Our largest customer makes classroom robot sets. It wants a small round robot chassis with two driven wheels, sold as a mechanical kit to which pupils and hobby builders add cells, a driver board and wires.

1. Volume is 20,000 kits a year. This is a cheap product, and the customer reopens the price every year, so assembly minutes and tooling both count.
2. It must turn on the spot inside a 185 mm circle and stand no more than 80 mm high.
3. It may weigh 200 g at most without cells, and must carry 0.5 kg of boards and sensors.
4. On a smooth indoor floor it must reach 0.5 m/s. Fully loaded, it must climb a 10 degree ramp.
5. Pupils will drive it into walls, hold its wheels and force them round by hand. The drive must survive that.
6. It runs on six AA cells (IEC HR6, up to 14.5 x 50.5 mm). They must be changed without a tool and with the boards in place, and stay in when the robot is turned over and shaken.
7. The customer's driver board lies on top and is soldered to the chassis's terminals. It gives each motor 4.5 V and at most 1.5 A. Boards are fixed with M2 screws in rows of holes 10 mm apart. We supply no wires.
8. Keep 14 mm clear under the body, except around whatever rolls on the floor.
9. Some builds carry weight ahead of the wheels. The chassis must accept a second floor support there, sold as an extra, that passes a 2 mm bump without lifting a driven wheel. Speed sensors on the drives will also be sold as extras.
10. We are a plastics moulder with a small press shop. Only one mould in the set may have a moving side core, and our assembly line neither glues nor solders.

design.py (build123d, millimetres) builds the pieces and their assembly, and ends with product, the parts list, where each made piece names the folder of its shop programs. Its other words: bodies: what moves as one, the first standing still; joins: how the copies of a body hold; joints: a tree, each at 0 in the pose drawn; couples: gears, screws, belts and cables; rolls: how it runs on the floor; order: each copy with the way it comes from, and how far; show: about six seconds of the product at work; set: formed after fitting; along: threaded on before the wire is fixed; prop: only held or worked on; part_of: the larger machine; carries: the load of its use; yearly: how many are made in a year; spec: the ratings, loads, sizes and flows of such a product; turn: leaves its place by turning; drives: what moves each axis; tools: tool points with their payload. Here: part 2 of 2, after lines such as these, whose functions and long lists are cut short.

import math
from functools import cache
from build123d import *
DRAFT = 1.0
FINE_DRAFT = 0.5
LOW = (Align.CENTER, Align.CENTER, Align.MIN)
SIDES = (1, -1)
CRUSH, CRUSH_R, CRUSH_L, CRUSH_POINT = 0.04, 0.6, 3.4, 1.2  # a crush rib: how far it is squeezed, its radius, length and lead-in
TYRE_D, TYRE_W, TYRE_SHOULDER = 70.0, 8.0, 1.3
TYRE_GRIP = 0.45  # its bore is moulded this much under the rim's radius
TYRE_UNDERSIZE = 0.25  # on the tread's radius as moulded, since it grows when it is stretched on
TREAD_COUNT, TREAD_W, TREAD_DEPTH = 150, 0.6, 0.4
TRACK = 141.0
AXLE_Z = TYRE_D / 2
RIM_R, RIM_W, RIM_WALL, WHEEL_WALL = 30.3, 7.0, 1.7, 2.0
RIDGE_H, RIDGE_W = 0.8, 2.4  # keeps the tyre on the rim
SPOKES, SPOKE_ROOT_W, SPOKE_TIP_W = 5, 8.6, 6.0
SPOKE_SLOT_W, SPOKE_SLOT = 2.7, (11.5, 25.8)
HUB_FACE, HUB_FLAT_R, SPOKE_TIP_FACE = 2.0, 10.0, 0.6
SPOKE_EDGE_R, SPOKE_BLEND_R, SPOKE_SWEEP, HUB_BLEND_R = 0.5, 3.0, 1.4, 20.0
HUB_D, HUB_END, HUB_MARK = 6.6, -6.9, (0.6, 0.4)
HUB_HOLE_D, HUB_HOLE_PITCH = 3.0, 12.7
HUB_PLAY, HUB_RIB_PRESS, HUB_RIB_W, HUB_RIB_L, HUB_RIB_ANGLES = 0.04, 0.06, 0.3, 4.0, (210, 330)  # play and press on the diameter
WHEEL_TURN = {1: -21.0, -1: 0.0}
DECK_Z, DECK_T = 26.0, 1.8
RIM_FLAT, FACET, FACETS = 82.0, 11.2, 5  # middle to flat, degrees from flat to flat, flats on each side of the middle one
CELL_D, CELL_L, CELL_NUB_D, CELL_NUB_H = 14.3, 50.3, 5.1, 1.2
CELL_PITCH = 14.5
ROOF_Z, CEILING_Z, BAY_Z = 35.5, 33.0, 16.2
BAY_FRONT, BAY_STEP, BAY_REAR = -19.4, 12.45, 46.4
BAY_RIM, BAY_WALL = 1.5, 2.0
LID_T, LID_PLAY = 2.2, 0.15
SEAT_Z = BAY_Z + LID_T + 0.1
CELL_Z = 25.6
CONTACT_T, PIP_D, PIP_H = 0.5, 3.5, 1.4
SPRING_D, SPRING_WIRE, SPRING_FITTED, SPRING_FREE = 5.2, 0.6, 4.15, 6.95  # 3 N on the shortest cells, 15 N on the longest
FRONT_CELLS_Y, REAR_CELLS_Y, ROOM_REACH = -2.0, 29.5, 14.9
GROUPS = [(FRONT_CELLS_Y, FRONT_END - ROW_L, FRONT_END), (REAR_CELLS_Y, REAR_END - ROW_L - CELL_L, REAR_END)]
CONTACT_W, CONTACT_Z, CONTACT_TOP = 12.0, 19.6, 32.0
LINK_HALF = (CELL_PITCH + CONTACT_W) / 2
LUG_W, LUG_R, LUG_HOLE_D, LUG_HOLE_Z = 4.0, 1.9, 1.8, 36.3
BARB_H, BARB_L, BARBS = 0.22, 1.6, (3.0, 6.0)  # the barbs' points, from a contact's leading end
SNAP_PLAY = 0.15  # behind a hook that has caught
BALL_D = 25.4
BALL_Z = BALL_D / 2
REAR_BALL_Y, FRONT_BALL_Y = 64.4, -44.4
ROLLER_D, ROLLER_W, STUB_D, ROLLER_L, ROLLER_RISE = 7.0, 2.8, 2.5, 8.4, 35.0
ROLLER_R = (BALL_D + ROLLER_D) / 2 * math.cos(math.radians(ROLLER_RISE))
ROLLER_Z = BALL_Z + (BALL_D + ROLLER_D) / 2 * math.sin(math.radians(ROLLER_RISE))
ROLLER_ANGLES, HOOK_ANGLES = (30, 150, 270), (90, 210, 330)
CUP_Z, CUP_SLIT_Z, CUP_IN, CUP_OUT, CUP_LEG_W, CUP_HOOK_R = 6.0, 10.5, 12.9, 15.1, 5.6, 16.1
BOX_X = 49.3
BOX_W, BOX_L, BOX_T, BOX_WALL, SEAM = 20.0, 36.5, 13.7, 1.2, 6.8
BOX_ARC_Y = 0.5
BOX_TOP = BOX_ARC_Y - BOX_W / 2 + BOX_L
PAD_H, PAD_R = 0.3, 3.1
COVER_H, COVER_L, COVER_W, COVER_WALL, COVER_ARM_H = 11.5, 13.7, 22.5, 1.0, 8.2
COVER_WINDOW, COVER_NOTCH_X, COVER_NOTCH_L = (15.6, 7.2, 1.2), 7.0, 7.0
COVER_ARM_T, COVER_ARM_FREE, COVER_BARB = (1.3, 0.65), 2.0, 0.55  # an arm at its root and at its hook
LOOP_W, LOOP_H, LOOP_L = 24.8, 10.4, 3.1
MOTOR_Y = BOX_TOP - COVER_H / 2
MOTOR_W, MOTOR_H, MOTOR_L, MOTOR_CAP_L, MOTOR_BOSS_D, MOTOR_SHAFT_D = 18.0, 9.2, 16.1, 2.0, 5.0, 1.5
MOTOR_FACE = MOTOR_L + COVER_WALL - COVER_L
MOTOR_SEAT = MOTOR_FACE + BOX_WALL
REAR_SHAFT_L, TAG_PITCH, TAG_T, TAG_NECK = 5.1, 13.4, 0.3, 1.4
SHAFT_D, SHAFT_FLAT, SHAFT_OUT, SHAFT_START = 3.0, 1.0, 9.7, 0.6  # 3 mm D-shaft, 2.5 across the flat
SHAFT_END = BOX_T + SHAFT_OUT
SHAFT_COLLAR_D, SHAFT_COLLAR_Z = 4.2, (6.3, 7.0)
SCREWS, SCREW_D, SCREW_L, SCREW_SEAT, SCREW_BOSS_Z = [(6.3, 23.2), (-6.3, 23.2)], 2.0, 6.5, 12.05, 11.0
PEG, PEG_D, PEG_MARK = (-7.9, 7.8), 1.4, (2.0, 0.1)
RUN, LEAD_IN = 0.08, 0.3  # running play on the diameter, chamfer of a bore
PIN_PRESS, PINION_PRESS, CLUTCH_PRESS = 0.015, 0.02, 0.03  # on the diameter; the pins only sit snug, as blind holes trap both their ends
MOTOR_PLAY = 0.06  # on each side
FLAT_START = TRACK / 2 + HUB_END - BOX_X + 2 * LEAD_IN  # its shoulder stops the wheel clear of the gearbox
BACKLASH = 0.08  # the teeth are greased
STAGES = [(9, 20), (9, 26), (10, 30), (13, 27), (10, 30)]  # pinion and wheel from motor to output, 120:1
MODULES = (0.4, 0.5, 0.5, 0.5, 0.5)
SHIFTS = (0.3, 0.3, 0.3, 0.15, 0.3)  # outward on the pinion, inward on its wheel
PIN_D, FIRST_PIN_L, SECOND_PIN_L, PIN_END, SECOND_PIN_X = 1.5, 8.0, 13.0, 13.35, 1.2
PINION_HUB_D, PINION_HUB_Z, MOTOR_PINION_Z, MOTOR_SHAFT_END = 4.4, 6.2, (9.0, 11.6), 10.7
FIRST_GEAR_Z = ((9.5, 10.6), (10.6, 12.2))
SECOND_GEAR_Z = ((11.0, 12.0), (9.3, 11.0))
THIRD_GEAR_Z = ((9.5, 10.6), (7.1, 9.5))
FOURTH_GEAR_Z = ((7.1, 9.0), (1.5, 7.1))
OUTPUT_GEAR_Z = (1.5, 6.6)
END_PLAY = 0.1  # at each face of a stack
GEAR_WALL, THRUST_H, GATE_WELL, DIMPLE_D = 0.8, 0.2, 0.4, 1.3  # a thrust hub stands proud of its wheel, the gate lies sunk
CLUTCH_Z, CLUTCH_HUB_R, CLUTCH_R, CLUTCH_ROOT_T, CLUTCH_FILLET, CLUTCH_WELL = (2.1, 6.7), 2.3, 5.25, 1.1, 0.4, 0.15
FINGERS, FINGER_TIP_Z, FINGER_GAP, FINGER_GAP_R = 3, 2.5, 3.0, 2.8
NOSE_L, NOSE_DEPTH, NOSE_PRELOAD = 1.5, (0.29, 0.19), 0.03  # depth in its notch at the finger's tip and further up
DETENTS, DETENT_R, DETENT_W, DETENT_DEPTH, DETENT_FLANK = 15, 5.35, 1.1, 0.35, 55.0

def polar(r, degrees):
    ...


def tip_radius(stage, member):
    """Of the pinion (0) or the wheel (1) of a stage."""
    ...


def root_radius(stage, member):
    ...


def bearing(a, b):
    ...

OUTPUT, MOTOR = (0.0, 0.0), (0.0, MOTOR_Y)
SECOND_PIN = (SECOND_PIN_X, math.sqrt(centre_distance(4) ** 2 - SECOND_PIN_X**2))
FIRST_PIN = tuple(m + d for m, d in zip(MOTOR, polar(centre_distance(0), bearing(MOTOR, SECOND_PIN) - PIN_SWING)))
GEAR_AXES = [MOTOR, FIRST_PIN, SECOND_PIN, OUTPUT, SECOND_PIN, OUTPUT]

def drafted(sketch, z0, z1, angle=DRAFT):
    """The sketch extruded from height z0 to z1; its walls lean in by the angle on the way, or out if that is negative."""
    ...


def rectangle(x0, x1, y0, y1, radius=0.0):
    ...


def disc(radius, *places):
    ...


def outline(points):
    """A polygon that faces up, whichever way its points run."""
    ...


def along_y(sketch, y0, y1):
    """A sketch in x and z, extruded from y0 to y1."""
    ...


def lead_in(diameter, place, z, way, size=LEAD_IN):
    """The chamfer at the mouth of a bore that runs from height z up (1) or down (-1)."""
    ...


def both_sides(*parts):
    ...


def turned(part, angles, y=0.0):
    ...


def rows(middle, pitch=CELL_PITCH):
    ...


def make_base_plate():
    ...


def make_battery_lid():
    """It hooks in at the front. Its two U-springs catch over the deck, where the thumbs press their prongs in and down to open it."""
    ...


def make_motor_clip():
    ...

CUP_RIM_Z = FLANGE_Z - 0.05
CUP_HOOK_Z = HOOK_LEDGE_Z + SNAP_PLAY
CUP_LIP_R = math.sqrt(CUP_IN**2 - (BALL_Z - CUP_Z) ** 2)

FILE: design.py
def cup_slits():
    """Slits that free the three legs, and notches for the rollers."""
    slits = [drafted(rectangle(10, 20, way * CUP_LEG_W / 2, way * (CUP_LEG_W / 2 + 1.2)), CUP_SLIT_Z, DECK_Z + 1, -FINE_DRAFT) for way in SIDES]
    notch = drafted(rectangle(10, 20, -ROLLER_W / 2 - 0.3, ROLLER_W / 2 + 0.3), ROLLER_Z - ROLLER_D / 2 - 0.5, DECK_Z + 1, -FINE_DRAFT)
    return turned(slits[0], HOOK_ANGLES) + turned(slits[1], HOOK_ANGLES) + turned(notch, ROLLER_ANGLES)


@cache
def make_ball_retainer():
    """A cup that keeps the ball in, with three sprung hooks."""
    with BuildPart() as cup:
        with BuildSketch(Plane.XZ):
            with BuildLine():
                RadiusArc((CUP_LIP_R, CUP_Z), (CUP_IN, BALL_Z), -CUP_IN)
                Polyline((CUP_IN, BALL_Z), (CUP_IN + 0.3, DECK_Z + 0.4), (CUP_OUT - 0.4, DECK_Z + 0.4), (CUP_HOOK_R, CUP_HOOK_Z + 0.5),
                         (CUP_HOOK_R, CUP_HOOK_Z), (CUP_OUT, CUP_HOOK_Z), (CUP_OUT - 0.15, BALL_Z))
                RadiusArc((CUP_OUT - 0.15, BALL_Z), (CUP_LIP_R + 2.4, CUP_Z), CUP_OUT)
                Line((CUP_LIP_R + 2.4, CUP_Z), (CUP_LIP_R, CUP_Z))
            make_face()
        revolve(axis=Axis.Z)
        with BuildSketch() as between:
            Circle(20)
            with PolarLocations(0, 3, HOOK_ANGLES[0]):
                Rectangle(25, CUP_LEG_W + 0.4, align=(Align.MIN, Align.CENTER), mode=Mode.SUBTRACT)
        add(drafted(between.sketch, CUP_RIM_Z, DECK_Z + 1, -FINE_DRAFT), mode=Mode.SUBTRACT)
        add(cup_slits(), mode=Mode.SUBTRACT)
    return cup.part


@cache
def make_roller():
    with BuildPart() as roller:
        Cylinder(ROLLER_D / 2, ROLLER_W)
        Cylinder(STUB_D / 2, ROLLER_L)
        chamfer([e for e in roller.edges().filter_by(GeomType.CIRCLE) if e.radius > STUB_D or abs(e.center().Z) > ROLLER_W], 0.3)
    return roller.part


def make_ball():
    with BuildPart() as ball:
        Sphere(BALL_D / 2)
    return ball.part


# ---------------------------------------------------------------- wheel and tyre


def d_section(diameter, flat):
    with BuildSketch() as sketch:
        Circle(diameter / 2)
        add(rectangle(-diameter, diameter, flat, diameter), mode=Mode.SUBTRACT)
    return sketch.sketch


def wheel_coring():
    """The hub and the tips of the spokes are hollow from the back."""
    with BuildSketch() as star:
        Circle(HUB_D / 2 + 2.3)
        with PolarLocations(0, SPOKES, 90):
            Rectangle(SPOKE_SLOT[0] - 1.6, 3.4, align=(Align.MIN, Align.CENTER))
    with BuildSketch() as tips:
        with PolarLocations(RIM_R - RIM_WALL - SPOKE_SLOT_W, SPOKES, 90):
            SlotOverall(2 * SPOKE_SLOT_W, SPOKE_SLOT_W - 0.2)
    return [drafted(star.sketch, -RIM_W / 2, HUB_FACE - WHEEL_WALL), drafted(tips.sketch, -RIM_W / 2, SPOKE_TIP_FACE - WHEEL_WALL)]


@cache
def make_wheel():
    back, inner = -RIM_W / 2, RIM_R - RIM_WALL
    with BuildSketch() as windows:
        Circle(inner + 0.1)
        with PolarLocations(0, SPOKES, 90):
            Polygon((0, -SPOKE_ROOT_W / 2), (RIM_R, -SPOKE_TIP_W / 2), (RIM_R, SPOKE_TIP_W / 2), (0, SPOKE_ROOT_W / 2), align=None, mode=Mode.SUBTRACT)
        fillet(windows.vertices(), 0.9)
        with PolarLocations(sum(SPOKE_SLOT) / 2, SPOKES, 90):
            SlotOverall(SPOKE_SLOT[1] - SPOKE_SLOT[0], SPOKE_SLOT_W)
    with BuildPart() as wheel:
        # Dished spokes with rounded edges, which sweep up into the rim
        with BuildSketch(Plane.XZ) as dish:
            shoulder, knee, outer = (HUB_FLAT_R, HUB_FACE), (inner - 1, SPOKE_TIP_FACE), RIM_R - 0.2
            add(outline([(0, back), (0, HUB_FACE), shoulder, knee, (outer, SPOKE_TIP_FACE + SPOKE_SWEEP), (outer, back)]))
            for corner, radius in ((shoulder, HUB_BLEND_R), (knee, SPOKE_BLEND_R)):
                fillet(dish.vertices().sort_by_distance((*corner, 0))[0], radius)
        revolve(axis=Axis.Z)
        add(drafted(windows.sketch, back, RIM_W / 2, -DRAFT), mode=Mode.SUBTRACT)
        fillet([e for e in wheel.edges(Select.NEW) if e.bounding_box().min.Z > 0], SPOKE_EDGE_R)
        with BuildSketch(Plane.XZ):
            ridge = [(RIM_R - 0.06, RIM_W / 2), (RIM_R, RIDGE_W / 2 + 0.3), (RIM_R + RIDGE_H, RIDGE_W / 2)]
            add(outline([(inner + 0.05, back), (inner + 0.15, RIM_W / 2), *ridge, *[(r, -z) for r, z in reversed(ridge)]]))
        revolve(axis=Axis.Z)
        add(wheel_coring(), mode=Mode.SUBTRACT)
        add(drafted(disc(HUB_D / 2), HUB_FACE - WHEEL_WALL, HUB_END))
        with BuildSketch(Plane.XY.offset(back)):
            with GridLocations(HUB_HOLE_PITCH, 0, 2, 1):
                Circle(HUB_HOLE_D / 2)
        extrude(amount=RIM_W, mode=Mode.SUBTRACT)
        # Sliding bore for the 3 mm D-shaft; two crush ribs at its outer end press the shaft against the flat that drives
        with BuildSketch(Plane.XY.offset(HUB_END)):
            add(d_section(SHAFT_D + HUB_PLAY, SHAFT_FLAT))
        extrude(amount=HUB_FACE - HUB_END, mode=Mode.SUBTRACT)
        with BuildPart(mode=Mode.PRIVATE) as rib:
            crest, wall, start = (SHAFT_D - HUB_RIB_PRESS) / 2, SHAFT_D / 2 + HUB_PLAY, HUB_FACE - HUB_RIB_L
            with BuildSketch(Plane.XZ):
                add(outline([(wall, start), (wall, HUB_FACE), (crest, HUB_FACE), (crest, start + CRUSH_POINT)]))
            revolve(axis=Axis.Z)
            add(drafted(rectangle(0, SHAFT_D, -HUB_RIB_W / 2, HUB_RIB_W / 2), start, HUB_FACE, 0), mode=Mode.INTERSECT)
        add(turned(rib.part, HUB_RIB_ANGLES))
        add(lead_in(SHAFT_D, (0, 0), HUB_END, 1, 2 * LEAD_IN), mode=Mode.SUBTRACT)
        # Groove that marks the side opposite the flat
        add(drafted(rectangle(-HUB_MARK[0] / 2, HUB_MARK[0] / 2, -HUB_FLAT_R, 0), HUB_FACE - HUB_MARK[1], HUB_FACE, 0), mode=Mode.SUBTRACT)
    return wheel.part


@cache
def make_tyre():
    """Ribbed silicone ring, as moulded; it is stretched over the rim, whose ridge lies in its groove."""
    radius, half, bore = TYRE_D / 2 - TYRE_UNDERSIZE, TYRE_W / 2, RIM_R - TYRE_GRIP
    with BuildPart() as tyre:
        with BuildSketch(Plane.XZ):
            with BuildLine():
                Polyline((bore + RIDGE_H, 0), (bore + RIDGE_H, RIDGE_W / 2), (bore, RIDGE_W / 2 + 0.3), (bore, RIM_W / 2 - 0.4), (RIM_R - 0.06, RIM_W / 2))
                ThreePointArc((RIM_R - 0.06, RIM_W / 2), (RIM_R + 1.8, half), (radius - 0.7, half - 0.7))
                Polyline((radius - 0.7, half - 0.7), (radius, half - TYRE_SHOULDER), (radius, 0))
                mirror(about=Plane.XZ)
            make_face()
        revolve(axis=Axis.Z)
        with PolarLocations(radius, TREAD_COUNT, -90 + 180 / TREAD_COUNT):
            Box(2 * TREAD_DEPTH, TREAD_W, TYRE_W - 1.6, mode=Mode.SUBTRACT)
    return tyre.part


# ---------------------------------------------------------------- gearmotor


def box_outline(inset=0.0):
    half = BOX_W / 2 - inset
    with BuildSketch() as sketch:
        add(disc(half, (0, BOX_ARC_Y)))
        add(rectangle(-half, half, BOX_ARC_Y, BOX_TOP - inset))
        fillet(sketch.vertices().group_by(Axis.Y)[-1], 0.4)
    return sketch.sketch


def motor_outline(play=0.0):
    with BuildSketch() as sketch:
        SlotOverall(MOTOR_W + 2 * play, MOTOR_H + 2 * play)
    return sketch.sketch


def beside_motor(x0, x1, height):
    """Two rectangles, one on each side of the motor's axis."""
    with BuildSketch() as sketch:
        add([rectangle(way * x0, way * x1, -height / 2, height / 2) for way in SIDES])
    return sketch.sketch


AT_MOTOR = Location((0, MOTOR_Y, 0))


@cache
def make_inner_shell():
    """The half of the gearbox that takes the motor."""
    thrust, journal, first_seat = OUTPUT_GEAR_Z[0] - END_PLAY, CLUTCH_Z[0] - END_PLAY, FIRST_GEAR_Z[0][0] - THRUST_H - END_PLAY
    with BuildPart() as shell:
        add([drafted(box_outline(), LOOP_L, 0, FINE_DRAFT), drafted(box_outline(), LOOP_L, SEAM, FINE_DRAFT)])
        with BuildSketch() as room:
            add(box_outline(BOX_WALL))
            add(rectangle(-BOX_W, BOX_W, BOX_TOP - COVER_H, BOX_L), mode=Mode.SUBTRACT)
        add(drafted(room.sketch, SEAM, BOX_WALL, FINE_DRAFT), mode=Mode.SUBTRACT)
        with BuildSketch() as upper_room:
            add(box_outline(BOX_WALL))
            for x, y in SCREWS:
                add(rectangle(x - math.copysign(SCREW_D + 0.1, x), math.copysign(BOX_W, x), y - SCREW_D - 0.1, BOX_L), mode=Mode.SUBTRACT)
        add(drafted(upper_room.sketch, SEAM, MOTOR_SEAT, FINE_DRAFT), mode=Mode.SUBTRACT)
        # Bosses for the shaft, the pins, the screws and the peg
        add([drafted(disc(SLEEVE_R, OUTPUT), BOX_WALL, thrust, 0), drafted(disc(CLUTCH_HUB_R - 0.05, OUTPUT), thrust, journal, 0),
             drafted(disc(1.7, SECOND_PIN), BOX_WALL, thrust, 0), drafted(disc(1.75, FIRST_PIN), BOX_WALL, first_seat, FINE_DRAFT),
             drafted(disc(SCREW_D, *SCREWS), SEAM, SCREW_BOSS_Z), drafted(disc(1.6, PEG), BOX_WALL, SEAM, FINE_DRAFT),
             drafted(disc(PEG_D / 2, PEG), SEAM, SEAM + 1.6, 2), drafted(disc(PAD_R, OUTPUT), 0, -PAD_H, 0), drafted(disc(1.5, SECOND_PIN), 0, -PAD_H, 0)])
        # The tall boss is relieved for the fourth wheel
        add(drafted(disc(tip_radius(3, 1) + 0.2, SECOND_PIN), FOURTH_GEAR_Z[0][0] - 0.4, BOX_T, 0), mode=Mode.SUBTRACT)
        # Loops for the hooks of the motor cover
        add(AT_MOTOR * drafted(beside_motor(BOX_W / 2 - 0.5, LOOP_W / 2, LOOP_H), LOOP_L, 0, FINE_DRAFT))
        add(AT_MOTOR * drafted(beside_motor(BOX_W / 2 + 0.01, COVER_W / 2 + 0.05, COVER_ARM_H + 0.2), LOOP_L, 0, -FINE_DRAFT), mode=Mode.SUBTRACT)
        # Motor pocket and holes
        add([AT_MOTOR * drafted(motor_outline(MOTOR_PLAY), MOTOR_FACE, 0, -FINE_DRAFT), drafted(disc(MOTOR_BOSS_D / 2 + MOTOR_PLAY, MOTOR), 1, SEAM, 0),
             drafted(disc((SHAFT_D + RUN) / 2, OUTPUT), SHAFT_START - 2 * END_PLAY, SEAM, 0),
             drafted(disc((PIN_D - PIN_PRESS) / 2, FIRST_PIN), PIN_END - FIRST_PIN_L, BOX_T, 0),
             drafted(disc((PIN_D - PIN_PRESS) / 2, SECOND_PIN), PIN_END - SECOND_PIN_L, BOX_T, 0),
             drafted(disc(0.4 * SCREW_D, *SCREWS), SCREW_BOSS_Z, MOTOR_SEAT + 0.3, FINE_DRAFT)], mode=Mode.SUBTRACT)
        add([lead_in(SHAFT_D, OUTPUT, journal, -1, LEAD_IN / 2), lead_in(MOTOR_BOSS_D, MOTOR, MOTOR_FACE, 1),
             lead_in(PIN_D, FIRST_PIN, first_seat, -1), lead_in(PIN_D, SECOND_PIN, thrust, -1, LEAD_IN / 2),
             *[lead_in(0.8 * SCREW_D, spot, SCREW_BOSS_Z, -1) for spot in SCREWS]], mode=Mode.SUBTRACT)
    return shell.part


@cache
def make_outer_shell():
    """The half of the gearbox toward the wheel."""
    ceiling, first_seat = BOX_T - BOX_WALL, FIRST_GEAR_Z[1][1] + END_PLAY
    second_seat, third_seat = (wheel[1] + THRUST_H + END_PLAY for wheel, pinion in (SECOND_GEAR_Z, THIRD_GEAR_Z))
    with BuildPart() as shell:
        add(drafted(box_outline(0.03), SEAM, BOX_T, FINE_DRAFT))
        add(drafted(box_outline(BOX_WALL), SEAM, ceiling, FINE_DRAFT), mode=Mode.SUBTRACT)
        with BuildSketch() as corners:
            for x, y in SCREWS:
                add([disc(3.3, (x, y)), rectangle(x, math.copysign(BOX_W, x), y - 3.3, BOX_L), rectangle(x - math.copysign(3.3, x), x, y, BOX_L)])
            add(box_outline(BOX_WALL / 2), mode=Mode.INTERSECT)
        add([drafted(corners.sketch, ceiling, SCREW_BOSS_Z, 0),
             drafted(disc(2.4, OUTPUT), ceiling, third_seat),
             drafted(disc(1.75, FIRST_PIN), ceiling, first_seat, 0),
             drafted(disc(1.8, SECOND_PIN), ceiling, second_seat, 0),
             drafted(disc(1.65, PEG), ceiling, SEAM, FINE_DRAFT),
             drafted(disc(2.35, OUTPUT), BOX_T, BOX_T + PAD_H, 0), drafted(disc(1.5, FIRST_PIN, SECOND_PIN), BOX_T, BOX_T + PAD_H, 0)])
        add([drafted(disc((SHAFT_D + RUN) / 2, OUTPUT), SEAM, SHAFT_END, 0),
             drafted(disc((PIN_D - PIN_PRESS) / 2, FIRST_PIN, SECOND_PIN), SEAM, PIN_END + END_PLAY, 0),
             drafted(disc((PEG_D + RUN) / 2, PEG), SEAM, SEAM + 3, 0),
             drafted(disc(SCREW_D / 2 + 0.1, *SCREWS), SEAM, BOX_T, 0)], mode=Mode.SUBTRACT)
        add([drafted(disc(SCREW_D + 0.05, *SCREWS), SCREW_SEAT, BOX_T, 0),
             drafted(disc(PEG_MARK[0] / 2, PEG), BOX_T - PEG_MARK[1], BOX_T, 0)], mode=Mode.SUBTRACT)
        add([lead_in(SHAFT_D, OUTPUT, third_seat, 1), lead_in(PIN_D, FIRST_PIN, first_seat, 1, LEAD_IN / 2),
             lead_in(PIN_D, SECOND_PIN, second_seat, 1, LEAD_IN / 2)], mode=Mode.SUBTRACT)
    return shell.part


COVER_HOOK_Z = LOOP_L + SNAP_PLAY


def cover_notches():
    notch = drafted(rectangle(-MOTOR_W / 2 - 0.1, -COVER_NOTCH_X, MOTOR_H / 2 - 1.6, COVER_H / 2 + 0.5), -COVER_NOTCH_L, 0, -FINE_DRAFT)
    return turned(notch, (0, 180))


def cover_relief():
    """The side walls are left out behind the two tapered arms, which bend inward to pass their loops."""
    root, hook = (COVER_W / 2 - t for t in COVER_ARM_T)
    side = [(root, -COVER_ARM_FREE), (hook, COVER_HOOK_Z), (hook + 0.3, COVER_HOOK_Z + 2)]
    half = COVER_ARM_H / 2 + 0.2
    return along_y(outline(side + [(-x, z) for x, z in reversed(side)]), -half, half)


@cache
def make_motor_cover():
    hook_z, arm_in, arm_out = COVER_HOOK_Z, BOX_W / 2, COVER_W / 2
    with BuildPart() as cover:
        add(drafted(rectangle(-BOX_W / 2, BOX_W / 2, -COVER_H / 2, COVER_H / 2, 0.4), 0, -COVER_L, FINE_DRAFT))
        add(drafted(rectangle(-arm_out, arm_out, -COVER_ARM_H / 2, COVER_ARM_H / 2), hook_z, -COVER_L, FINE_DRAFT))
        tip = arm_out + COVER_BARB
        hook = outline([(arm_in, hook_z), (tip, hook_z), (tip, hook_z + 0.4), (arm_out, hook_z + 2), (arm_in, hook_z + 2)])
        add(both_sides(along_y(hook, -COVER_ARM_H / 2, COVER_ARM_H / 2)))
        room = rectangle(-MOTOR_W / 2 - MOTOR_PLAY, MOTOR_W / 2 + MOTOR_PLAY, -MOTOR_H / 2 - MOTOR_PLAY, MOTOR_H / 2 + MOTOR_PLAY, 1.5)
        add([drafted(room, COVER_WALL - COVER_L, 0, -FINE_DRAFT), cover_relief(), *cover_notches()], mode=Mode.SUBTRACT)
        with BuildSketch(Plane.XY.offset(-COVER_L)):
            RectangleRounded(*COVER_WINDOW)
        extrude(amount=COVER_WALL, mode=Mode.SUBTRACT)
    return cover.part


def gear_outline(stage, member):
    """Involute teeth at 20 degrees with round roots, the first one on the x axis."""
    teeth, module, shift = STAGES[stage][member], MODULES[stage], SIDES[member] * SHIFTS[stage]
    pressure, pitch = math.radians(20), module * teeth / 2
    base, tip, root = pitch * math.cos(pressure), tip_radius(stage, member), root_radius(stage, member)
    thickness = module * (math.pi / 2 + 2 * shift * math.tan(pressure)) - BACKLASH / 2

    def half_angle(r):
        roll = math.acos(min(base / r, 1))
        return math.degrees(thickness / (2 * pitch) + math.tan(pressure) - pressure - math.tan(roll) + roll)

    radii = (base, (base + tip) / 2, tip)
    edges = []
    for k in range(teeth):
        middle, step = k * 360 / teeth, 360 / teeth
        rise, fall = ([polar(r, middle + way * half_angle(r)) for r in radii] for way in (-1, 1))
        edges += [Edge.make_three_point_arc(*rise), Edge.make_line(rise[-1], fall[-1]), Edge.make_three_point_arc(*fall[::-1]),
                  Edge.make_three_point_arc(fall[0], polar(root, middle + step / 2), polar(base, middle + step - half_angle(base)))]
    return Face(Wire(edges))


def gear_web(stage, heights, bore):
    """The flat side of a compound gear: the way it looks, its height, the height of its sunk web, and the web's radii."""
    wheel_z, pinion_z = heights
    way, face = (1, wheel_z[1]) if pinion_z < wheel_z else (-1, wheel_z[0])
    depth = min(GATE_WELL, wheel_z[1] - wheel_z[0] - GEAR_WALL)
    return way, face, face - way * depth, (bore / 2 + GEAR_WALL, root_radius(stage, 1) - GEAR_WALL)


def compound_gear(stage, heights, bore):
    """The wheel of one stage, in one piece with the pinion of the next. It runs on a thrust hub, and is gated in its sunk web."""
    way, face, web, (hub_r, rim_r) = gear_web(stage, heights, bore)
    with BuildPart() as gear:
        for teeth, (z0, z1) in zip((gear_outline(stage, 1), gear_outline(stage + 1, 0)), heights):
            with BuildSketch(Plane.XY.offset(z0)):
                add(teeth)
            extrude(amount=z1 - z0)
        add(drafted(disc(rim_r), web, face, 0), mode=Mode.SUBTRACT)
        add(drafted(disc(hub_r), web, face + way * THRUST_H, 0))
        Cylinder((bore + RUN) / 2, BOX_T, align=LOW, mode=Mode.SUBTRACT)
        add(lead_in(bore, (0, 0), heights[1][way < 0], way), mode=Mode.SUBTRACT)
    return gear.part


@cache
def make_first_gear():
    return compound_gear(0, FIRST_GEAR_Z, PIN_D)


@cache
def make_second_gear():
    return compound_gear(1, SECOND_GEAR_Z, PIN_D)


@cache
def make_third_gear():
    return compound_gear(2, THIRD_GEAR_Z, SHAFT_D)


@cache
def make_fourth_gear():
    return compound_gear(3, FOURTH_GEAR_Z, PIN_D)


@cache
def make_motor_pinion():
    """A long, thick hub carries the light press on the motor's knurl; the closed end takes the gate, so no weld line crosses it."""
    with BuildPart() as pinion:
        with BuildSketch(Plane.XY.offset(MOTOR_PINION_Z[0])):
            add(gear_outline(0, 0))
        extrude(amount=MOTOR_PINION_Z[1] - MOTOR_PINION_Z[0])
        add(drafted(disc(PINION_HUB_D / 2), MOTOR_PINION_Z[0], PINION_HUB_Z))
        Cylinder((MOTOR_SHAFT_D - PINION_PRESS) / 2, MOTOR_SHAFT_END + END_PLAY, align=LOW, mode=Mode.SUBTRACT)
        add(lead_in(MOTOR_SHAFT_D, (0, 0), PINION_HUB_Z, 1), mode=Mode.SUBTRACT)
    return pinion.part


SLEEVE_R = CLUTCH_HUB_R + RUN / 2 + GEAR_WALL
DIMPLE = polar((DETENT_R + root_radius(4, 1)) / 2, 180 / DETENTS)
CLUTCH_GATE = polar((SHAFT_COLLAR_D / 2 + FINGER_GAP_R) / 2, 180 / FINGERS)


def detents(count, reach=0.0):
    """Trapezoidal notches of the output gear's rim, or the noses that lie in them."""
    def half(r):
        return DETENT_W / 2 - (r - reach - DETENT_R) / math.tan(math.radians(DETENT_FLANK))

    foot, crest = CLUTCH_R - GEAR_WALL / 2, DETENT_R + DETENT_DEPTH
    with BuildSketch() as sketch:
        with PolarLocations(0, count):
            Polygon((foot, -half(foot)), (crest, -half(crest)), (crest, half(crest)), (foot, half(foot)), align=None)
    return sketch.sketch


@cache
def make_output_gear():
    """A cup whose long sleeve runs on the clutch's hub; the notches in its rim drive the clutch."""
    bottom, top = OUTPUT_GEAR_Z
    sleeve_top = CLUTCH_Z[1] - CLUTCH_ROOT_T - END_PLAY / 2
    with BuildPart() as gear:
        with BuildSketch(Plane.XY.offset(bottom)):
            add(gear_outline(4, 1))
        extrude(amount=top - bottom)
        with BuildSketch(Plane.XY.offset(bottom + GEAR_WALL)):
            Circle(DETENT_R)
            add(detents(DETENTS))
        extrude(amount=BOX_T, mode=Mode.SUBTRACT)
        add(drafted(disc(SLEEVE_R), sleeve_top, bottom + GEAR_WALL, -FINE_DRAFT))
        Cylinder(CLUTCH_HUB_R + RUN / 2, BOX_T, align=LOW, mode=Mode.SUBTRACT)
        # Lead-ins for the clutch's hub and noses, and the dimple for the gate
        add([lead_in(2 * CLUTCH_HUB_R + RUN, (0, 0), sleeve_top, -1), lead_in(2 * DETENT_R, (0, 0), top, -1),
             drafted(disc(DIMPLE_D / 2, DIMPLE), bottom, bottom + GATE_WELL, 0)], mode=Mode.SUBTRACT)
    return gear.part

@cache
def make_clutch():
    """A hub with three sprung fingers; their noses ride out of the notches at about 0.22 N m when greased."""
    bottom, top = CLUTCH_Z
    inside, nose_top = CLUTCH_R - GEAR_WALL, FINGER_TIP_Z + NOSE_L
    with BuildPart() as noses:
        add(drafted(detents(FINGERS, NOSE_PRELOAD), FINGER_TIP_Z, nose_top, 0))
        with Locations((0, 0, FINGER_TIP_Z)):
            Cone(DETENT_R + NOSE_DEPTH[0], DETENT_R + NOSE_DEPTH[1], NOSE_L, align=LOW, mode=Mode.INTERSECT)
    with BuildPart() as clutch:
        with BuildSketch(Plane.XZ) as section:
            add(outline([(0, bottom), (CLUTCH_HUB_R, bottom), (CLUTCH_HUB_R, top - CLUTCH_ROOT_T), (inside, top - GEAR_WALL),
                         (inside, FINGER_TIP_Z), (CLUTCH_R, FINGER_TIP_Z), (CLUTCH_R, top), (0, top)]))
            fillet([v for v in section.vertices() if nose_top < v.Y < top - 0.1], CLUTCH_FILLET)
            fillet(section.vertices().group_by(Axis.Y)[-1].sort_by(Axis.X)[-1], CLUTCH_FILLET + GEAR_WALL)
        revolve(axis=Axis.Z)
        add(noses.part)
        with BuildSketch():
            with PolarLocations(FINGER_GAP_R + FINGER_GAP, FINGERS, 180 / FINGERS):
                SlotOverall(2 * FINGER_GAP, FINGER_GAP)
        extrude(amount=BOX_T, mode=Mode.SUBTRACT)
        # Bore, seat for the shaft's collar, and a shallow well beside it for the gate
        Cylinder((SHAFT_D - CLUTCH_PRESS) / 2, BOX_T, align=LOW, mode=Mode.SUBTRACT)
        add([drafted(disc(SHAFT_COLLAR_D / 2 + 0.05), SHAFT_COLLAR_Z[0], top, 0), lead_in(SHAFT_D, (0, 0), SHAFT_COLLAR_Z[0], -1, LEAD_IN / 2)], mode=Mode.SUBTRACT)
        with Locations((*CLUTCH_GATE, top - CLUTCH_WELL)):
            Cone(DIMPLE_D / 3, DIMPLE_D, CLUTCH_WELL, align=LOW, mode=Mode.SUBTRACT)
    return clutch.part


SHAFT_CHAMFER = 0.2


@cache
def make_output_shaft():
    """Knurled under the clutch, which stops on its collar; the collar keeps it in the gearbox when a wheel is pulled off."""
    with BuildPart() as shaft:
        with Locations((0, 0, SHAFT_START)):
            Cylinder(SHAFT_D / 2, SHAFT_END - SHAFT_START, align=LOW)
        with Locations((0, 0, SHAFT_COLLAR_Z[0])):
            Cylinder(SHAFT_COLLAR_D / 2, SHAFT_COLLAR_Z[1] - SHAFT_COLLAR_Z[0], align=LOW)
        rings = shaft.edges().filter_by(GeomType.CIRCLE).sort_by(Axis.Z)
        chamfer([rings[0], rings[-1], rings.group_by(SortBy.RADIUS)[-1].sort_by(Axis.Z)[0]], SHAFT_CHAMFER)
        with BuildSketch(Plane.XY.offset(FLAT_START)):
            add(rectangle(-SHAFT_D, SHAFT_D, SHAFT_FLAT, SHAFT_D))
        extrude(amount=SHAFT_OUT, mode=Mode.SUBTRACT)
    return shaft.part


# The bought motor; its front face is at z = 0
CAN_WALL, ARMATURE_D, COMMUTATOR_D, ARMATURE_Z = 0.4, 8.0, 3.0, (-10.2, -2.6)
CAP_BOSS_END = -MOTOR_L - 1.6


def make_motor_can():
    """Drawn steel can with its two ferrite magnets and the front bush."""
    with BuildPart() as can:
        extrude(motor_outline(), MOTOR_CAP_L - MOTOR_L)
        Cylinder(MOTOR_BOSS_D / 2, BOX_WALL, align=LOW)
        add(drafted(motor_outline(-CAN_WALL), -CAN_WALL, -MOTOR_L, 0), mode=Mode.SUBTRACT)
        with BuildSketch(Plane.XY.offset(ARMATURE_Z[0] - 0.5)):
            add(motor_outline(-CAN_WALL))
            Circle(ARMATURE_D / 2 + 0.3, mode=Mode.SUBTRACT)
            Rectangle(4.0, MOTOR_H, mode=Mode.SUBTRACT)
        extrude(amount=ARMATURE_Z[1] - ARMATURE_Z[0] + 1)
        Cylinder(MOTOR_SHAFT_D / 2 + 0.02, MOTOR_L, mode=Mode.SUBTRACT)
    return can.part


def make_motor_end_cap():
    with BuildPart() as cap:
        add(drafted(motor_outline(), MOTOR_CAP_L - MOTOR_L, -MOTOR_L, 0))
        add(drafted(disc(MOTOR_BOSS_D / 2), -MOTOR_L, CAP_BOSS_END, 0))
        chamfer(cap.edges().group_by(Axis.Z)[0], 0.3)
        Cylinder(MOTOR_SHAFT_D / 2 + 0.02, 3 * MOTOR_L, mode=Mode.SUBTRACT)
        with GridLocations(TAG_PITCH, 0, 2, 1):
            Box(TAG_T, TAG_NECK, 3 * MOTOR_L, mode=Mode.SUBTRACT)
    return cap.part


def make_motor_tag():
    """Solder tag, in one piece with the brush that lies on the commutator."""
    brush_z = (MOTOR_CAP_L, MOTOR_CAP_L + 1.6)
    with BuildPart() as tag:
        with BuildSketch(Plane.YZ.offset(TAG_PITCH / 2)):
            add([rectangle(-TAG_NECK / 2, TAG_NECK / 2, -2, brush_z[1]), rectangle(-1.0, 1.0, -4.2, -1.4, 0.6),
                 rectangle(0, COMMUTATOR_D / 2 + TAG_T, *brush_z)])
            add(rectangle(-0.45, 0.45, -3.6, -2.2, 0.3), mode=Mode.SUBTRACT)
        extrude(amount=TAG_T / 2, both=True)
        add(drafted(rectangle(-1, TAG_PITCH / 2, COMMUTATOR_D / 2, COMMUTATOR_D / 2 + TAG_T), *brush_z, 0))
    return tag.part


def make_motor_armature():
    """Shaft, three-pole core with its winding, and commutator."""
    with BuildPart() as armature:
        add(drafted(disc(MOTOR_SHAFT_D / 2), -COVER_L - MOTOR_FACE - REAR_SHAFT_L, MOTOR_SHAFT_END - MOTOR_FACE, 0))
        chamfer(armature.edges().filter_by(GeomType.CIRCLE), 0.15)
        with BuildSketch(Plane.XY.offset(ARMATURE_Z[0])):
            Circle(ARMATURE_D / 2)
            with PolarLocations(ARMATURE_D / 2, 3):
                Rectangle(1.6, 1.2, mode=Mode.SUBTRACT)
        extrude(amount=ARMATURE_Z[1] - ARMATURE_Z[0])
        add(drafted(disc(3.1), ARMATURE_Z[0] - 1.2, ARMATURE_Z[1] + 1.2, 0))
        add(drafted(disc(COMMUTATOR_D / 2), MOTOR_CAP_L - MOTOR_L + END_PLAY, -CAN_WALL - END_PLAY, 0))
    return armature.part


def gear_pin(length):
    with BuildPart() as pin:
        Cylinder(PIN_D / 2, length, align=LOW)
        chamfer(pin.edges().filter_by(GeomType.CIRCLE), 0.15)
    return pin.part


def make_short_pin():
    return gear_pin(FIRST_PIN_L)


def make_long_pin():
    return gear_pin(SECOND_PIN_L)


def make_screw():
    with BuildPart() as screw:
        with BuildSketch(Plane.XZ):
            add(outline([(0, -SCREW_L), (0.2, -SCREW_L), (SCREW_D / 2, 1.6 - SCREW_L), (SCREW_D / 2, 0), (1.9, 0), (1.9, 0.95), (1.3, 1.65), (0, 1.65)]))
        revolve(axis=Axis.Z)
        with BuildSketch(Plane.XY.offset(0.8)):
            Rectangle(2.2, 0.5)
            Rectangle(0.5, 2.2)
        extrude(amount=1.2, mode=Mode.SUBTRACT)
    return screw.part


# ---------------------------------------------------------------- cells and contacts

SPRING_BORE = SPRING_D - 2 * SPRING_WIRE
COLLAR_D, COLLAR_H = SPRING_BORE + 0.04, 1.2
FLARE, FLARE_Z = 0.25, 0.92  # its end is turned out over the first coil, from this height
COLLAR_HOLE_D = COLLAR_D - CONTACT_T
CORNER_R = 0.8
LINK_Y = (SEAT_Z - CELL_Z, CONTACT_TOP - CELL_Z)


def barbed_edge(x, lead, way):
    """Corners along a contact's edge from its leading end: saw teeth that slide in and bite against the way out."""
    return [(x + out, lead + way * along, 0) for point in BARBS for out, along in ((0, point - BARB_L), (BARB_H, point), (0, point + BARB_H))]


def lug_corners():
    """Flat of a lug contact about the cell's axis, as (x, y, radius)."""
    half, bottom, shoulder, top = CONTACT_W / 2, CONTACT_Z - CELL_Z, CONTACT_TOP - CELL_Z, LUG_HOLE_Z - CELL_Z + LUG_W / 2
    right = [(half, bottom, CORNER_R), *barbed_edge(half, bottom, 1), (half, shoulder, CORNER_R), (LUG_W / 2, shoulder, CORNER_R), (LUG_W / 2, top, LUG_R)]
    return right + [(-x, y, radius) for x, y, radius in reversed(right)]


def link_corners():
    bottom, top = LINK_Y
    right = [(LINK_HALF, top, CORNER_R), *barbed_edge(LINK_HALF, top, -1), (LINK_HALF, bottom, CORNER_R)]
    return [(-x, y, radius) for x, y, radius in right] + right[::-1]


def collar_section(flared):
    """Half section of a collar, as stamped or with its end flared."""
    inner, outer, top = COLLAR_HOLE_D / 2, COLLAR_D / 2, CONTACT_T + COLLAR_H
    if not flared:
        return rectangle(inner, outer, 0, top)
    knee, rim = CONTACT_T + FLARE_Z, top - 0.05
    return outline([(inner, 0), (outer, 0), (outer, knee), (outer + FLARE, rim), (inner + FLARE, rim), (inner, knee)])


def contact(corners, eye=None, pips=(), collars=(), flared=True):
    """A stamped contact: a pip meets a cell's plus, and a collar takes a spring."""
    with BuildPart() as plate:
        with BuildSketch() as blank:
            add(outline([(x, y) for x, y, radius in corners]))
            for x, y, radius in corners:
                if radius:
                    fillet(blank.vertices().sort_by_distance((x, y, 0))[0], radius)
            if eye:
                add(disc(LUG_HOLE_D / 2, eye), mode=Mode.SUBTRACT)
        extrude(amount=CONTACT_T)
        for x in pips:
            for z, mode in ((CONTACT_T, Mode.ADD), (0, Mode.SUBTRACT)):
                with Locations((x, 0, z)):
                    Cone(PIP_D / 2 + PIP_H, PIP_D / 2, PIP_H, align=LOW, mode=mode)
        for x in collars:
            with BuildSketch(Plane(origin=(x, 0, 0), x_dir=(1, 0, 0), z_dir=(0, -1, 0))):
                add(collar_section(flared))
            revolve(axis=Axis((x, 0, 0), (0, 0, 1)))
            add(drafted(disc(COLLAR_HOLE_D / 2, (x, 0)), 0, CONTACT_T, 0), mode=Mode.SUBTRACT)
    return plate.part


LUG_EYE = (0, LUG_HOLE_Z - CELL_Z)


@cache
def make_plus_contact():
    return contact(lug_corners(), LUG_EYE, pips=[0])


@cache
def make_minus_contact(flared=True):
    return contact(lug_corners(), LUG_EYE, collars=[0], flared=flared)


@cache
def make_link_contact(flared=True):
    return contact(link_corners(), pips=[-CELL_PITCH / 2], collars=[CELL_PITCH / 2], flared=flared)


def make_contact_spring():
    with BuildPart() as spring:
        Cylinder(SPRING_D / 2, SPRING_FITTED, align=LOW)
        Cylinder(SPRING_BORE / 2, SPRING_FITTED, align=LOW, mode=Mode.SUBTRACT)
        # The gap over its first coil, which takes the flared end of the collar
        with Locations((0, 0, FLARE_Z)):
            Cone(SPRING_BORE / 2, COLLAR_D / 2 + FLARE + 0.05, COLLAR_H - FLARE_Z, align=LOW, mode=Mode.SUBTRACT)
    return spring.part


def make_cell():
    with BuildPart() as cell:
        Cylinder(CELL_D / 2, CELL_L - CELL_NUB_H, align=LOW)
        chamfer(cell.edges().filter_by(GeomType.CIRCLE), 0.4)
        Cylinder(CELL_NUB_D / 2, CELL_L, align=LOW)
    return cell.part


# ---------------------------------------------------------------- places


def facing(way, x, y, z):
    """A frame with z along the axle (toward +x or -x) and y up."""
    return Plane((x, y, z), x_dir=(0, way, 0), z_dir=(way, 0, 0)).location


def in_box(side, spot=OUTPUT, z=0.0, turn=0.0):
    return facing(side, side * BOX_X, 0, AXLE_Z) * Location((*spot, z), (0, 0, turn))


def on_axle(side):
    return facing(side, side * TRACK / 2, 0, AXLE_Z) * Rot(0, 0, WHEEL_TURN[side])


def gear_place(side, index):
    """Place of the motor pinion (0), a compound gear (1 to 4) or the output gear (5), turned so that all teeth mesh."""
    turn = WHEEL_TURN[side]
    for stage in range(4, index - 1, -1):
        pinion, wheel = STAGES[stage]
        line = bearing(GEAR_AXES[stage], GEAR_AXES[stage + 1])
        turn = line - (180 - (line + 180 - turn) * wheel) / pinion
    return in_box(side, GEAR_AXES[index], turn=turn % 360)


def roller_place(angle):
    return Location((0, REAR_BALL_Y, ROLLER_Z), (0, 0, angle)) * Location((ROLLER_R, 0, 0), (90, 0, 0))


def cell_places():
    """In each group the front row has plus to the right, and the row behind it plus to the left."""
    for count, (middle, link, lug) in enumerate(GROUPS, 1):
        for y, plus, wall in zip(rows(middle), (-1, 1), (lug, link)):
            for k in range(count):
                yield facing(plus, wall + plus * (CONTACT_T + SPRING_FITTED + k * CELL_L), y, CELL_Z)


def spring_places():
    for middle, link, lug in GROUPS:
        for y, way, wall in zip(rows(middle), (-1, 1), (lug, link)):
            yield facing(way, wall + way * CONTACT_T, y, CELL_Z)


if __name__ == "__main__":
    clip, wheel, tyre, roller = make_motor_clip(), make_wheel(), make_tyre(), make_roller()
    can, end_cap, tag, armature = make_motor_can(), make_motor_end_cap(), make_motor_tag(), make_motor_armature()
    short_pin, long_pin, screw, spring, cell = make_short_pin(), make_long_pin(), make_screw(), make_contact_spring(), make_cell()
    assembly = Compound(children=[
        Location((0, 0, 0)) * make_base_plate(),  # Base plate-1
        Location((0, 0, 0)) * make_battery_lid(),  # Battery lid-1
        *[Rot(0, 0, turn) * clip for turn in (0, 180)],  # Motor clip
        *[in_box(s) * make_inner_shell() for s in SIDES],  # Inner shell
        *[in_box(s) * make_outer_shell() for s in SIDES],  # Outer shell
        *[in_box(s, MOTOR) * make_motor_cover() for s in SIDES],  # Motor cover
        *[in_box(s, MOTOR, MOTOR_FACE) * can for s in SIDES],  # Motor can
        *[in_box(s, MOTOR, MOTOR_FACE) * end_cap for s in SIDES],  # Motor end cap
        *[in_box(s, MOTOR, MOTOR_FACE - MOTOR_L, turn) * tag for s in SIDES for turn in (0, 180)],  # Motor tag
        *[in_box(s, MOTOR, MOTOR_FACE) * armature for s in SIDES],  # Motor armature
        *[gear_place(s, 0) * make_motor_pinion() for s in SIDES],  # Motor pinion
        *[gear_place(s, 1) * make_first_gear() for s in SIDES],  # First gear
        *[gear_place(s, 2) * make_second_gear() for s in SIDES],  # Second gear
        *[gear_place(s, 3) * make_third_gear() for s in SIDES],  # Third gear
        *[gear_place(s, 4) * make_fourth_gear() for s in SIDES],  # Fourth gear
        *[gear_place(s, 5) * make_output_gear() for s in SIDES],  # Output gear
        *[gear_place(s, 5) * make_clutch() for s in SIDES],  # Clutch
        *[gear_place(s, 5) * make_output_shaft() for s in SIDES],  # Output shaft
        *[in_box(s, FIRST_PIN, PIN_END - FIRST_PIN_L) * short_pin for s in SIDES],  # Short pin
        *[in_box(s, SECOND_PIN, PIN_END - SECOND_PIN_L) * long_pin for s in SIDES],  # Long pin
        *[in_box(s, spot, SCREW_SEAT) * screw for s in SIDES for spot in SCREWS],  # Screw
        *[on_axle(s) * wheel for s in SIDES],  # Wheel
        *[on_axle(s) * tyre for s in SIDES],  # Tyre
        *[roller_place(angle) * roller for angle in ROLLER_ANGLES],  # Roller
        Location((0, REAR_BALL_Y, BALL_Z)) * make_ball(),  # Ball-1
        Location((0, REAR_BALL_Y, 0)) * make_ball_retainer(),  # Ball retainer-1
        *[facing(-1, lug, rows(y)[1], CELL_Z) * make_plus_contact() for y, link, lug in GROUPS],  # Plus contact
        *[facing(-1, lug, rows(y)[0], CELL_Z) * make_minus_contact() for y, link, lug in GROUPS],  # Minus contact
        *[facing(1, link, y, CELL_Z) * make_link_contact() for y, link, lug in GROUPS],  # Link contact
        *[place * spring for place in spring_places()],  # Contact spring
        *[place * cell for place in cell_places()],  # Cell
    ])

BLUE, WHITE = "#1447c8 plastic", "white plastic"
MOTOR_UNIT = "flat brushed DC motor 18 x 9.2, 4.5 V, 18000 rpm, 1.25 A stall, knurled front shaft, with rear shaft"
NAMES = {1: "left", 2: "right"}
COPY_SIDES = {1: 1, 2: -1}
GEARS = ["Motor pinion", "First gear", "Second gear", "Third gear", "Fourth gear", "Output gear"]
SPINDLES = ["rotor", "first gear", "second gear", "third gear", "fourth gear", "wheel"]


def made(folder, material, finish):
    return {"folder": folder, "material": material, "finish": finish}


def gearmotor_steps(n):
    out, back = [COPY_SIDES[n], 0, 0], [-COPY_SIDES[n], 0, 0]
    motor = [f"Motor can-{n}", f"Motor end cap-{n}", f"Motor tag-{2 * n - 1}", f"Motor tag-{2 * n}", f"Motor armature-{n}"]
    side = NAMES[n]
    return [
        {"group": f"{side} motor", "steps": [{"put": motor}, {"put": [f"Motor pinion-{n}"], "from": out, "travel": 8}]},
        {"group": f"{side} output", "steps": [
            {"put": [f"Output shaft-{n}"]},
            {"put": [f"Clutch-{n}"], "from": back, "travel": 8},
            {"put": [f"Output gear-{n}"], "from": back, "travel": 8}]},
        {"group": f"{side} gearmotor", "steps": [
            {"put": [f"Inner shell-{n}"]},
            {"put": [f"Short pin-{n}", f"Long pin-{n}"], "from": out, "travel": 15},
            {"put": [f"@{side} output"], "from": out, "travel": 15},
            *[{"put": [f"{gear}-{n}"], "from": out, "travel": 25} for gear in ("Fourth gear", "Third gear", "First gear", "Second gear")],
            {"put": [f"Outer shell-{n}"], "from": out, "travel": 20},
            {"put": [f"Screw-{2 * n - 1}", f"Screw-{2 * n}"], "from": out, "travel": 20},
            {"put": [f"@{side} motor"], "from": back, "travel": 15},
            {"put": [f"Motor cover-{n}"], "from": back, "travel": 26}]},
        {"group": f"{side} wheel", "steps": [{"put": [f"Wheel-{n}"]}, {"put": [f"Tyre-{n}"], "from": out, "travel": 12}]},
        {"put": [f"Motor clip-{n}"], "from": [0, 0, 1], "travel": 30},
        {"put": [f"@{side} gearmotor"], "from": [0, 0, 1], "travel": 42},
        {"put": [f"@{side} wheel"], "from": out, "travel": 15},
    ]


def contact_steps(n):
    return [
        {"group": f"link {n}", "steps": [{"put": [f"Contact spring-{2 * n}"]}, {"put": [f"Link contact-{n}"], "from": [-1, 0, 0], "travel": 6}]},
        {"group": f"minus {n}", "steps": [{"put": [f"Contact spring-{2 * n - 1}"]}, {"put": [f"Minus contact-{n}"], "from": [1, 0, 0], "travel": 6}]},
        {"put": [f"@link {n}"], "from": [0, 0, -1], "travel": 20},
        {"put": [f"@minus {n}"], "from": [0, 0, 1], "travel": 25},
        {"put": [f"Plus contact-{n}"], "from": [0, 0, 1], "travel": 25},
    ]


product = {
    "name": "Round differential-drive robot chassis, 165 mm",
    "yearly": 20000,
    "pieces": {
        "Base plate": made("base_plate", "ABS", BLUE),
        "Battery lid": made("battery_lid", "ABS", BLUE),
        "Motor clip": made("motor_clip", "ABS", BLUE),
        "Ball retainer": made("ball_retainer", "ABS", BLUE),
        "Roller": made("roller", "PA6", WHITE),
        "Wheel": made("wheel", "ABS", WHITE),
        "Tyre": made("tyre", "silicone", "black rubber"),
        "Inner shell": made("inner_shell", "acetal (POM)", WHITE),
        "Outer shell": made("outer_shell", "acetal (POM)", WHITE),
        "Motor cover": made("motor_cover", "PP", WHITE),
        **{gear: made(gear.lower().replace(" ", "_"), "acetal (POM)", WHITE) for gear in GEARS},
        "Clutch": made("clutch", "acetal (POM)", WHITE),
        "Output shaft": made("output_shaft", "cold-heading steel C10C", "nickel"),
        "Plus contact": made("plus_contact", "steel DC01", "nickel"),
        "Minus contact": made("minus_contact", "steel DC01", "nickel") | {"set": True},
        "Link contact": made("link_contact", "steel DC01", "nickel") | {"set": True},
        "Contact spring": made("contact_spring", "spring steel", "nickel"),
        "Motor can": {"bought": MOTOR_UNIT, "material": "steel", "finish": "zinc steel", "grams": 5.5},
        "Motor end cap": {"bought": MOTOR_UNIT, "material": "PA6", "finish": "#8a7040 plastic", "grams": 0.6},
        "Motor tag": {"bought": MOTOR_UNIT, "material": "copper", "finish": "copper", "grams": 0.06},
        "Motor armature": {"bought": MOTOR_UNIT, "material": "steel", "finish": "steel", "grams": 3.5},
        "Short pin": {"bought": "ISO2338 1.5x8"},
        "Long pin": {"bought": "ground steel pin 1.5 x 13", "material": "steel", "finish": "steel", "grams": 0.18},
        "Screw": {"bought": "TAPPING 2x6.5"},
        "Ball": {"bought": "acetal ball 25.4 (1 inch)", "material": "acetal (POM)", "finish": WHITE, "grams": 12},
        "Cell": {"bought": "CELL AA", "finish": "black plastic", "grams": 26, "prop": True},  # NiMH, the user's own
    },
    "bodies": {
        "chassis": ["Base plate-1"],
        # An output gear turns with its wheel only up to the torque at which the clutch slips
        **{f"{side} wheel": [f"{piece}-{n}" for piece in ("Output shaft", "Clutch", "Output gear", "Wheel", "Tyre")] for n, side in NAMES.items()},
        **{f"{side} rotor": [f"Motor armature-{n}", f"Motor pinion-{n}"] for n, side in NAMES.items()},
        **{f"{side} {SPINDLES[k]}": [f"{GEARS[k]}-{n}"] for n, side in NAMES.items() for k in range(1, 5)},
        "ball": ["Ball-1"],
        **{f"roller {k}": [f"Roller-{k}"] for k in (1, 2, 3)},
    },
    "joins": [
        ["Battery lid-1", "Base plate-1", "snap"],
        ["Ball retainer-1", "Base plate-1", "snap"],
        *[[f"{a}-{n}", f"{b}-{n}", how] for n in NAMES for a, b, how in (
            ("Inner shell", "Motor clip", "snap"), ("Outer shell", "Motor clip", "snap"),
            ("Motor cover", "Inner shell", "snap"), ("Short pin", "Inner shell", "press"),
            ("Long pin", "Inner shell", "press"), ("Short pin", "Outer shell", "press"), ("Long pin", "Outer shell", "press"),
            ("Motor pinion", "Motor armature", "press"), ("Clutch", "Output shaft", "press"),
            ("Wheel", "Output shaft", "press"))],
        *[[f"Tyre-{n}", f"Wheel-{n}", "press"] for n in NAMES],  # stretched over the rim's ridge
        *[[f"Motor clip-{n}", "Base plate-1", "snap"] for n in NAMES],
        # Each contact's collar is flared over the first coil of its spring; the flare is even all round
        *[[f"Contact spring-{2 * n - 1}", f"Minus contact-{n}", "crimp"] for n in (1, 2)],
        *[[f"Contact spring-{2 * n}", f"Link contact-{n}", "crimp"] for n in (1, 2)],
        # The barbs on the contacts' edges bite into the ends of their grooves
        *[[f"{kind} contact-{n}", "Base plate-1", "press"] for kind in ("Plus", "Minus", "Link") for n in (1, 2)],
    ],
    "joints": [
        *[{"name": f"{side} {spindle}", "type": "hinge", "on": "chassis", "moves": f"{side} {spindle}",
           "at": list(in_box(COPY_SIDES[n], axis, SEAM).position), "axis": [1, 0, 0]}
          for n, side in NAMES.items() for spindle, axis in zip(SPINDLES, GEAR_AXES)],
        {"name": "caster", "type": "ball", "on": "chassis", "moves": "ball", "at": [0, REAR_BALL_Y, BALL_Z], "axis": [1, 0, 0]},
        *[{"name": f"roller {k}", "type": "hinge", "on": "chassis", "moves": f"roller {k}",
           "at": list(roller_place(angle).position), "axis": [*polar(1, angle + 90), 0]} for k, angle in enumerate(ROLLER_ANGLES, 1)],
    ],
    # Straight ahead the ball rolls on the front roller; the other two lie askew, and half turn and half slide
    "couples": [
        {"follows": f"{side} {SPINDLES[k]}", "drive": f"{side} {SPINDLES[k + 1]}", "ratio": -STAGES[k][1] / STAGES[k][0],
         "between": [f"{GEARS[k]}-{n}", f"{GEARS[k + 1]}-{n}"]} for n, side in NAMES.items() for k in range(4, -1, -1)
    ] + [{"follows": "roller 3", "drive": "caster.turn", "between": ["Roller-3", "Ball-1"], "friction": True}],
    # Supply: 6 AA cells as two groups, 4.8 V (rear lugs) and 2.4 V (front lugs) with NiMH, 2.5 A with both motors stalled.
    # The chassis is sold without board and wires. The user's driver board is screwed to the roof, soldered to the four lugs,
    # carries the power switch and the protection, and feeds the two tags of each motor through an H-bridge that holds it to
    # 4.5 V: 0.13 A idle, 1.25 A stalled. The peak is the stall torque; the rated torque is taken as a quarter of it.
    "drives": [{"joint": f"{side} wheel", "by": [f"Motor can-{n}", f"Motor armature-{n}"], "rated": 0.045, "peak": 0.18, "speed": 900}
               for n, side in NAMES.items()],
    "tools": [{"on": "Base plate-1", "at": [0, REAR_CELLS_Y, ROOF_Z], "payload_kg": 0.5}],
    "rolls": {"along": [0, -1, 0], "wheels": [["left wheel", "Tyre-1"], ["right wheel", "Tyre-2"], ["caster.turn", "Ball-1"]]},
    "carries": [{"on": ["Base plate-1"], "newtons": 5}],
    "part_of": "mobile robot, for which the user adds cells, driver board and wires",
    "order": [
        {"put": ["Base plate-1"]},
        *contact_steps(1), *contact_steps(2), *gearmotor_steps(1), *gearmotor_steps(2),
        {"put": ["Roller-1", "Roller-2", "Roller-3"], "from": [0, 0, -1], "travel": 15},
        {"put": ["Ball-1"], "from": [0, 0, -1], "travel": 15},
        {"put": ["Ball retainer-1"], "from": [0, 0, -1], "travel": 30},
        *[{"put": [f"Cell-{k}"], "from": [0, 0, -1], "travel": 20} for k in range(1, 7)],
        {"put": ["Battery lid-1"], "turn": {"at": [0, BAY_FRONT + BAY_RIM + LID_PLAY, BAY_Z], "axis": [1, 0, 0], "angle": -20}, "from": [0, 0.8, -0.6], "travel": 12},
    ],
    "show": [
        {"move": {"roll": 220}, "seconds": 2},
        {"move": {"roll": -110}, "seconds": 2.5},
        {"move": {"roll": 0}, "seconds": 1.5},
    ],
    "spec": {"size": [TRACK + TYRE_W, 2 * RIM_FLAT, TYRE_D], "grams": 160, "volts": 4.5,  # mass without the user's cells; volts at the motors
             "loads": [{"joint": f"{side} wheel", "newton_metres": 0.18} for side in NAMES.values()]},
}
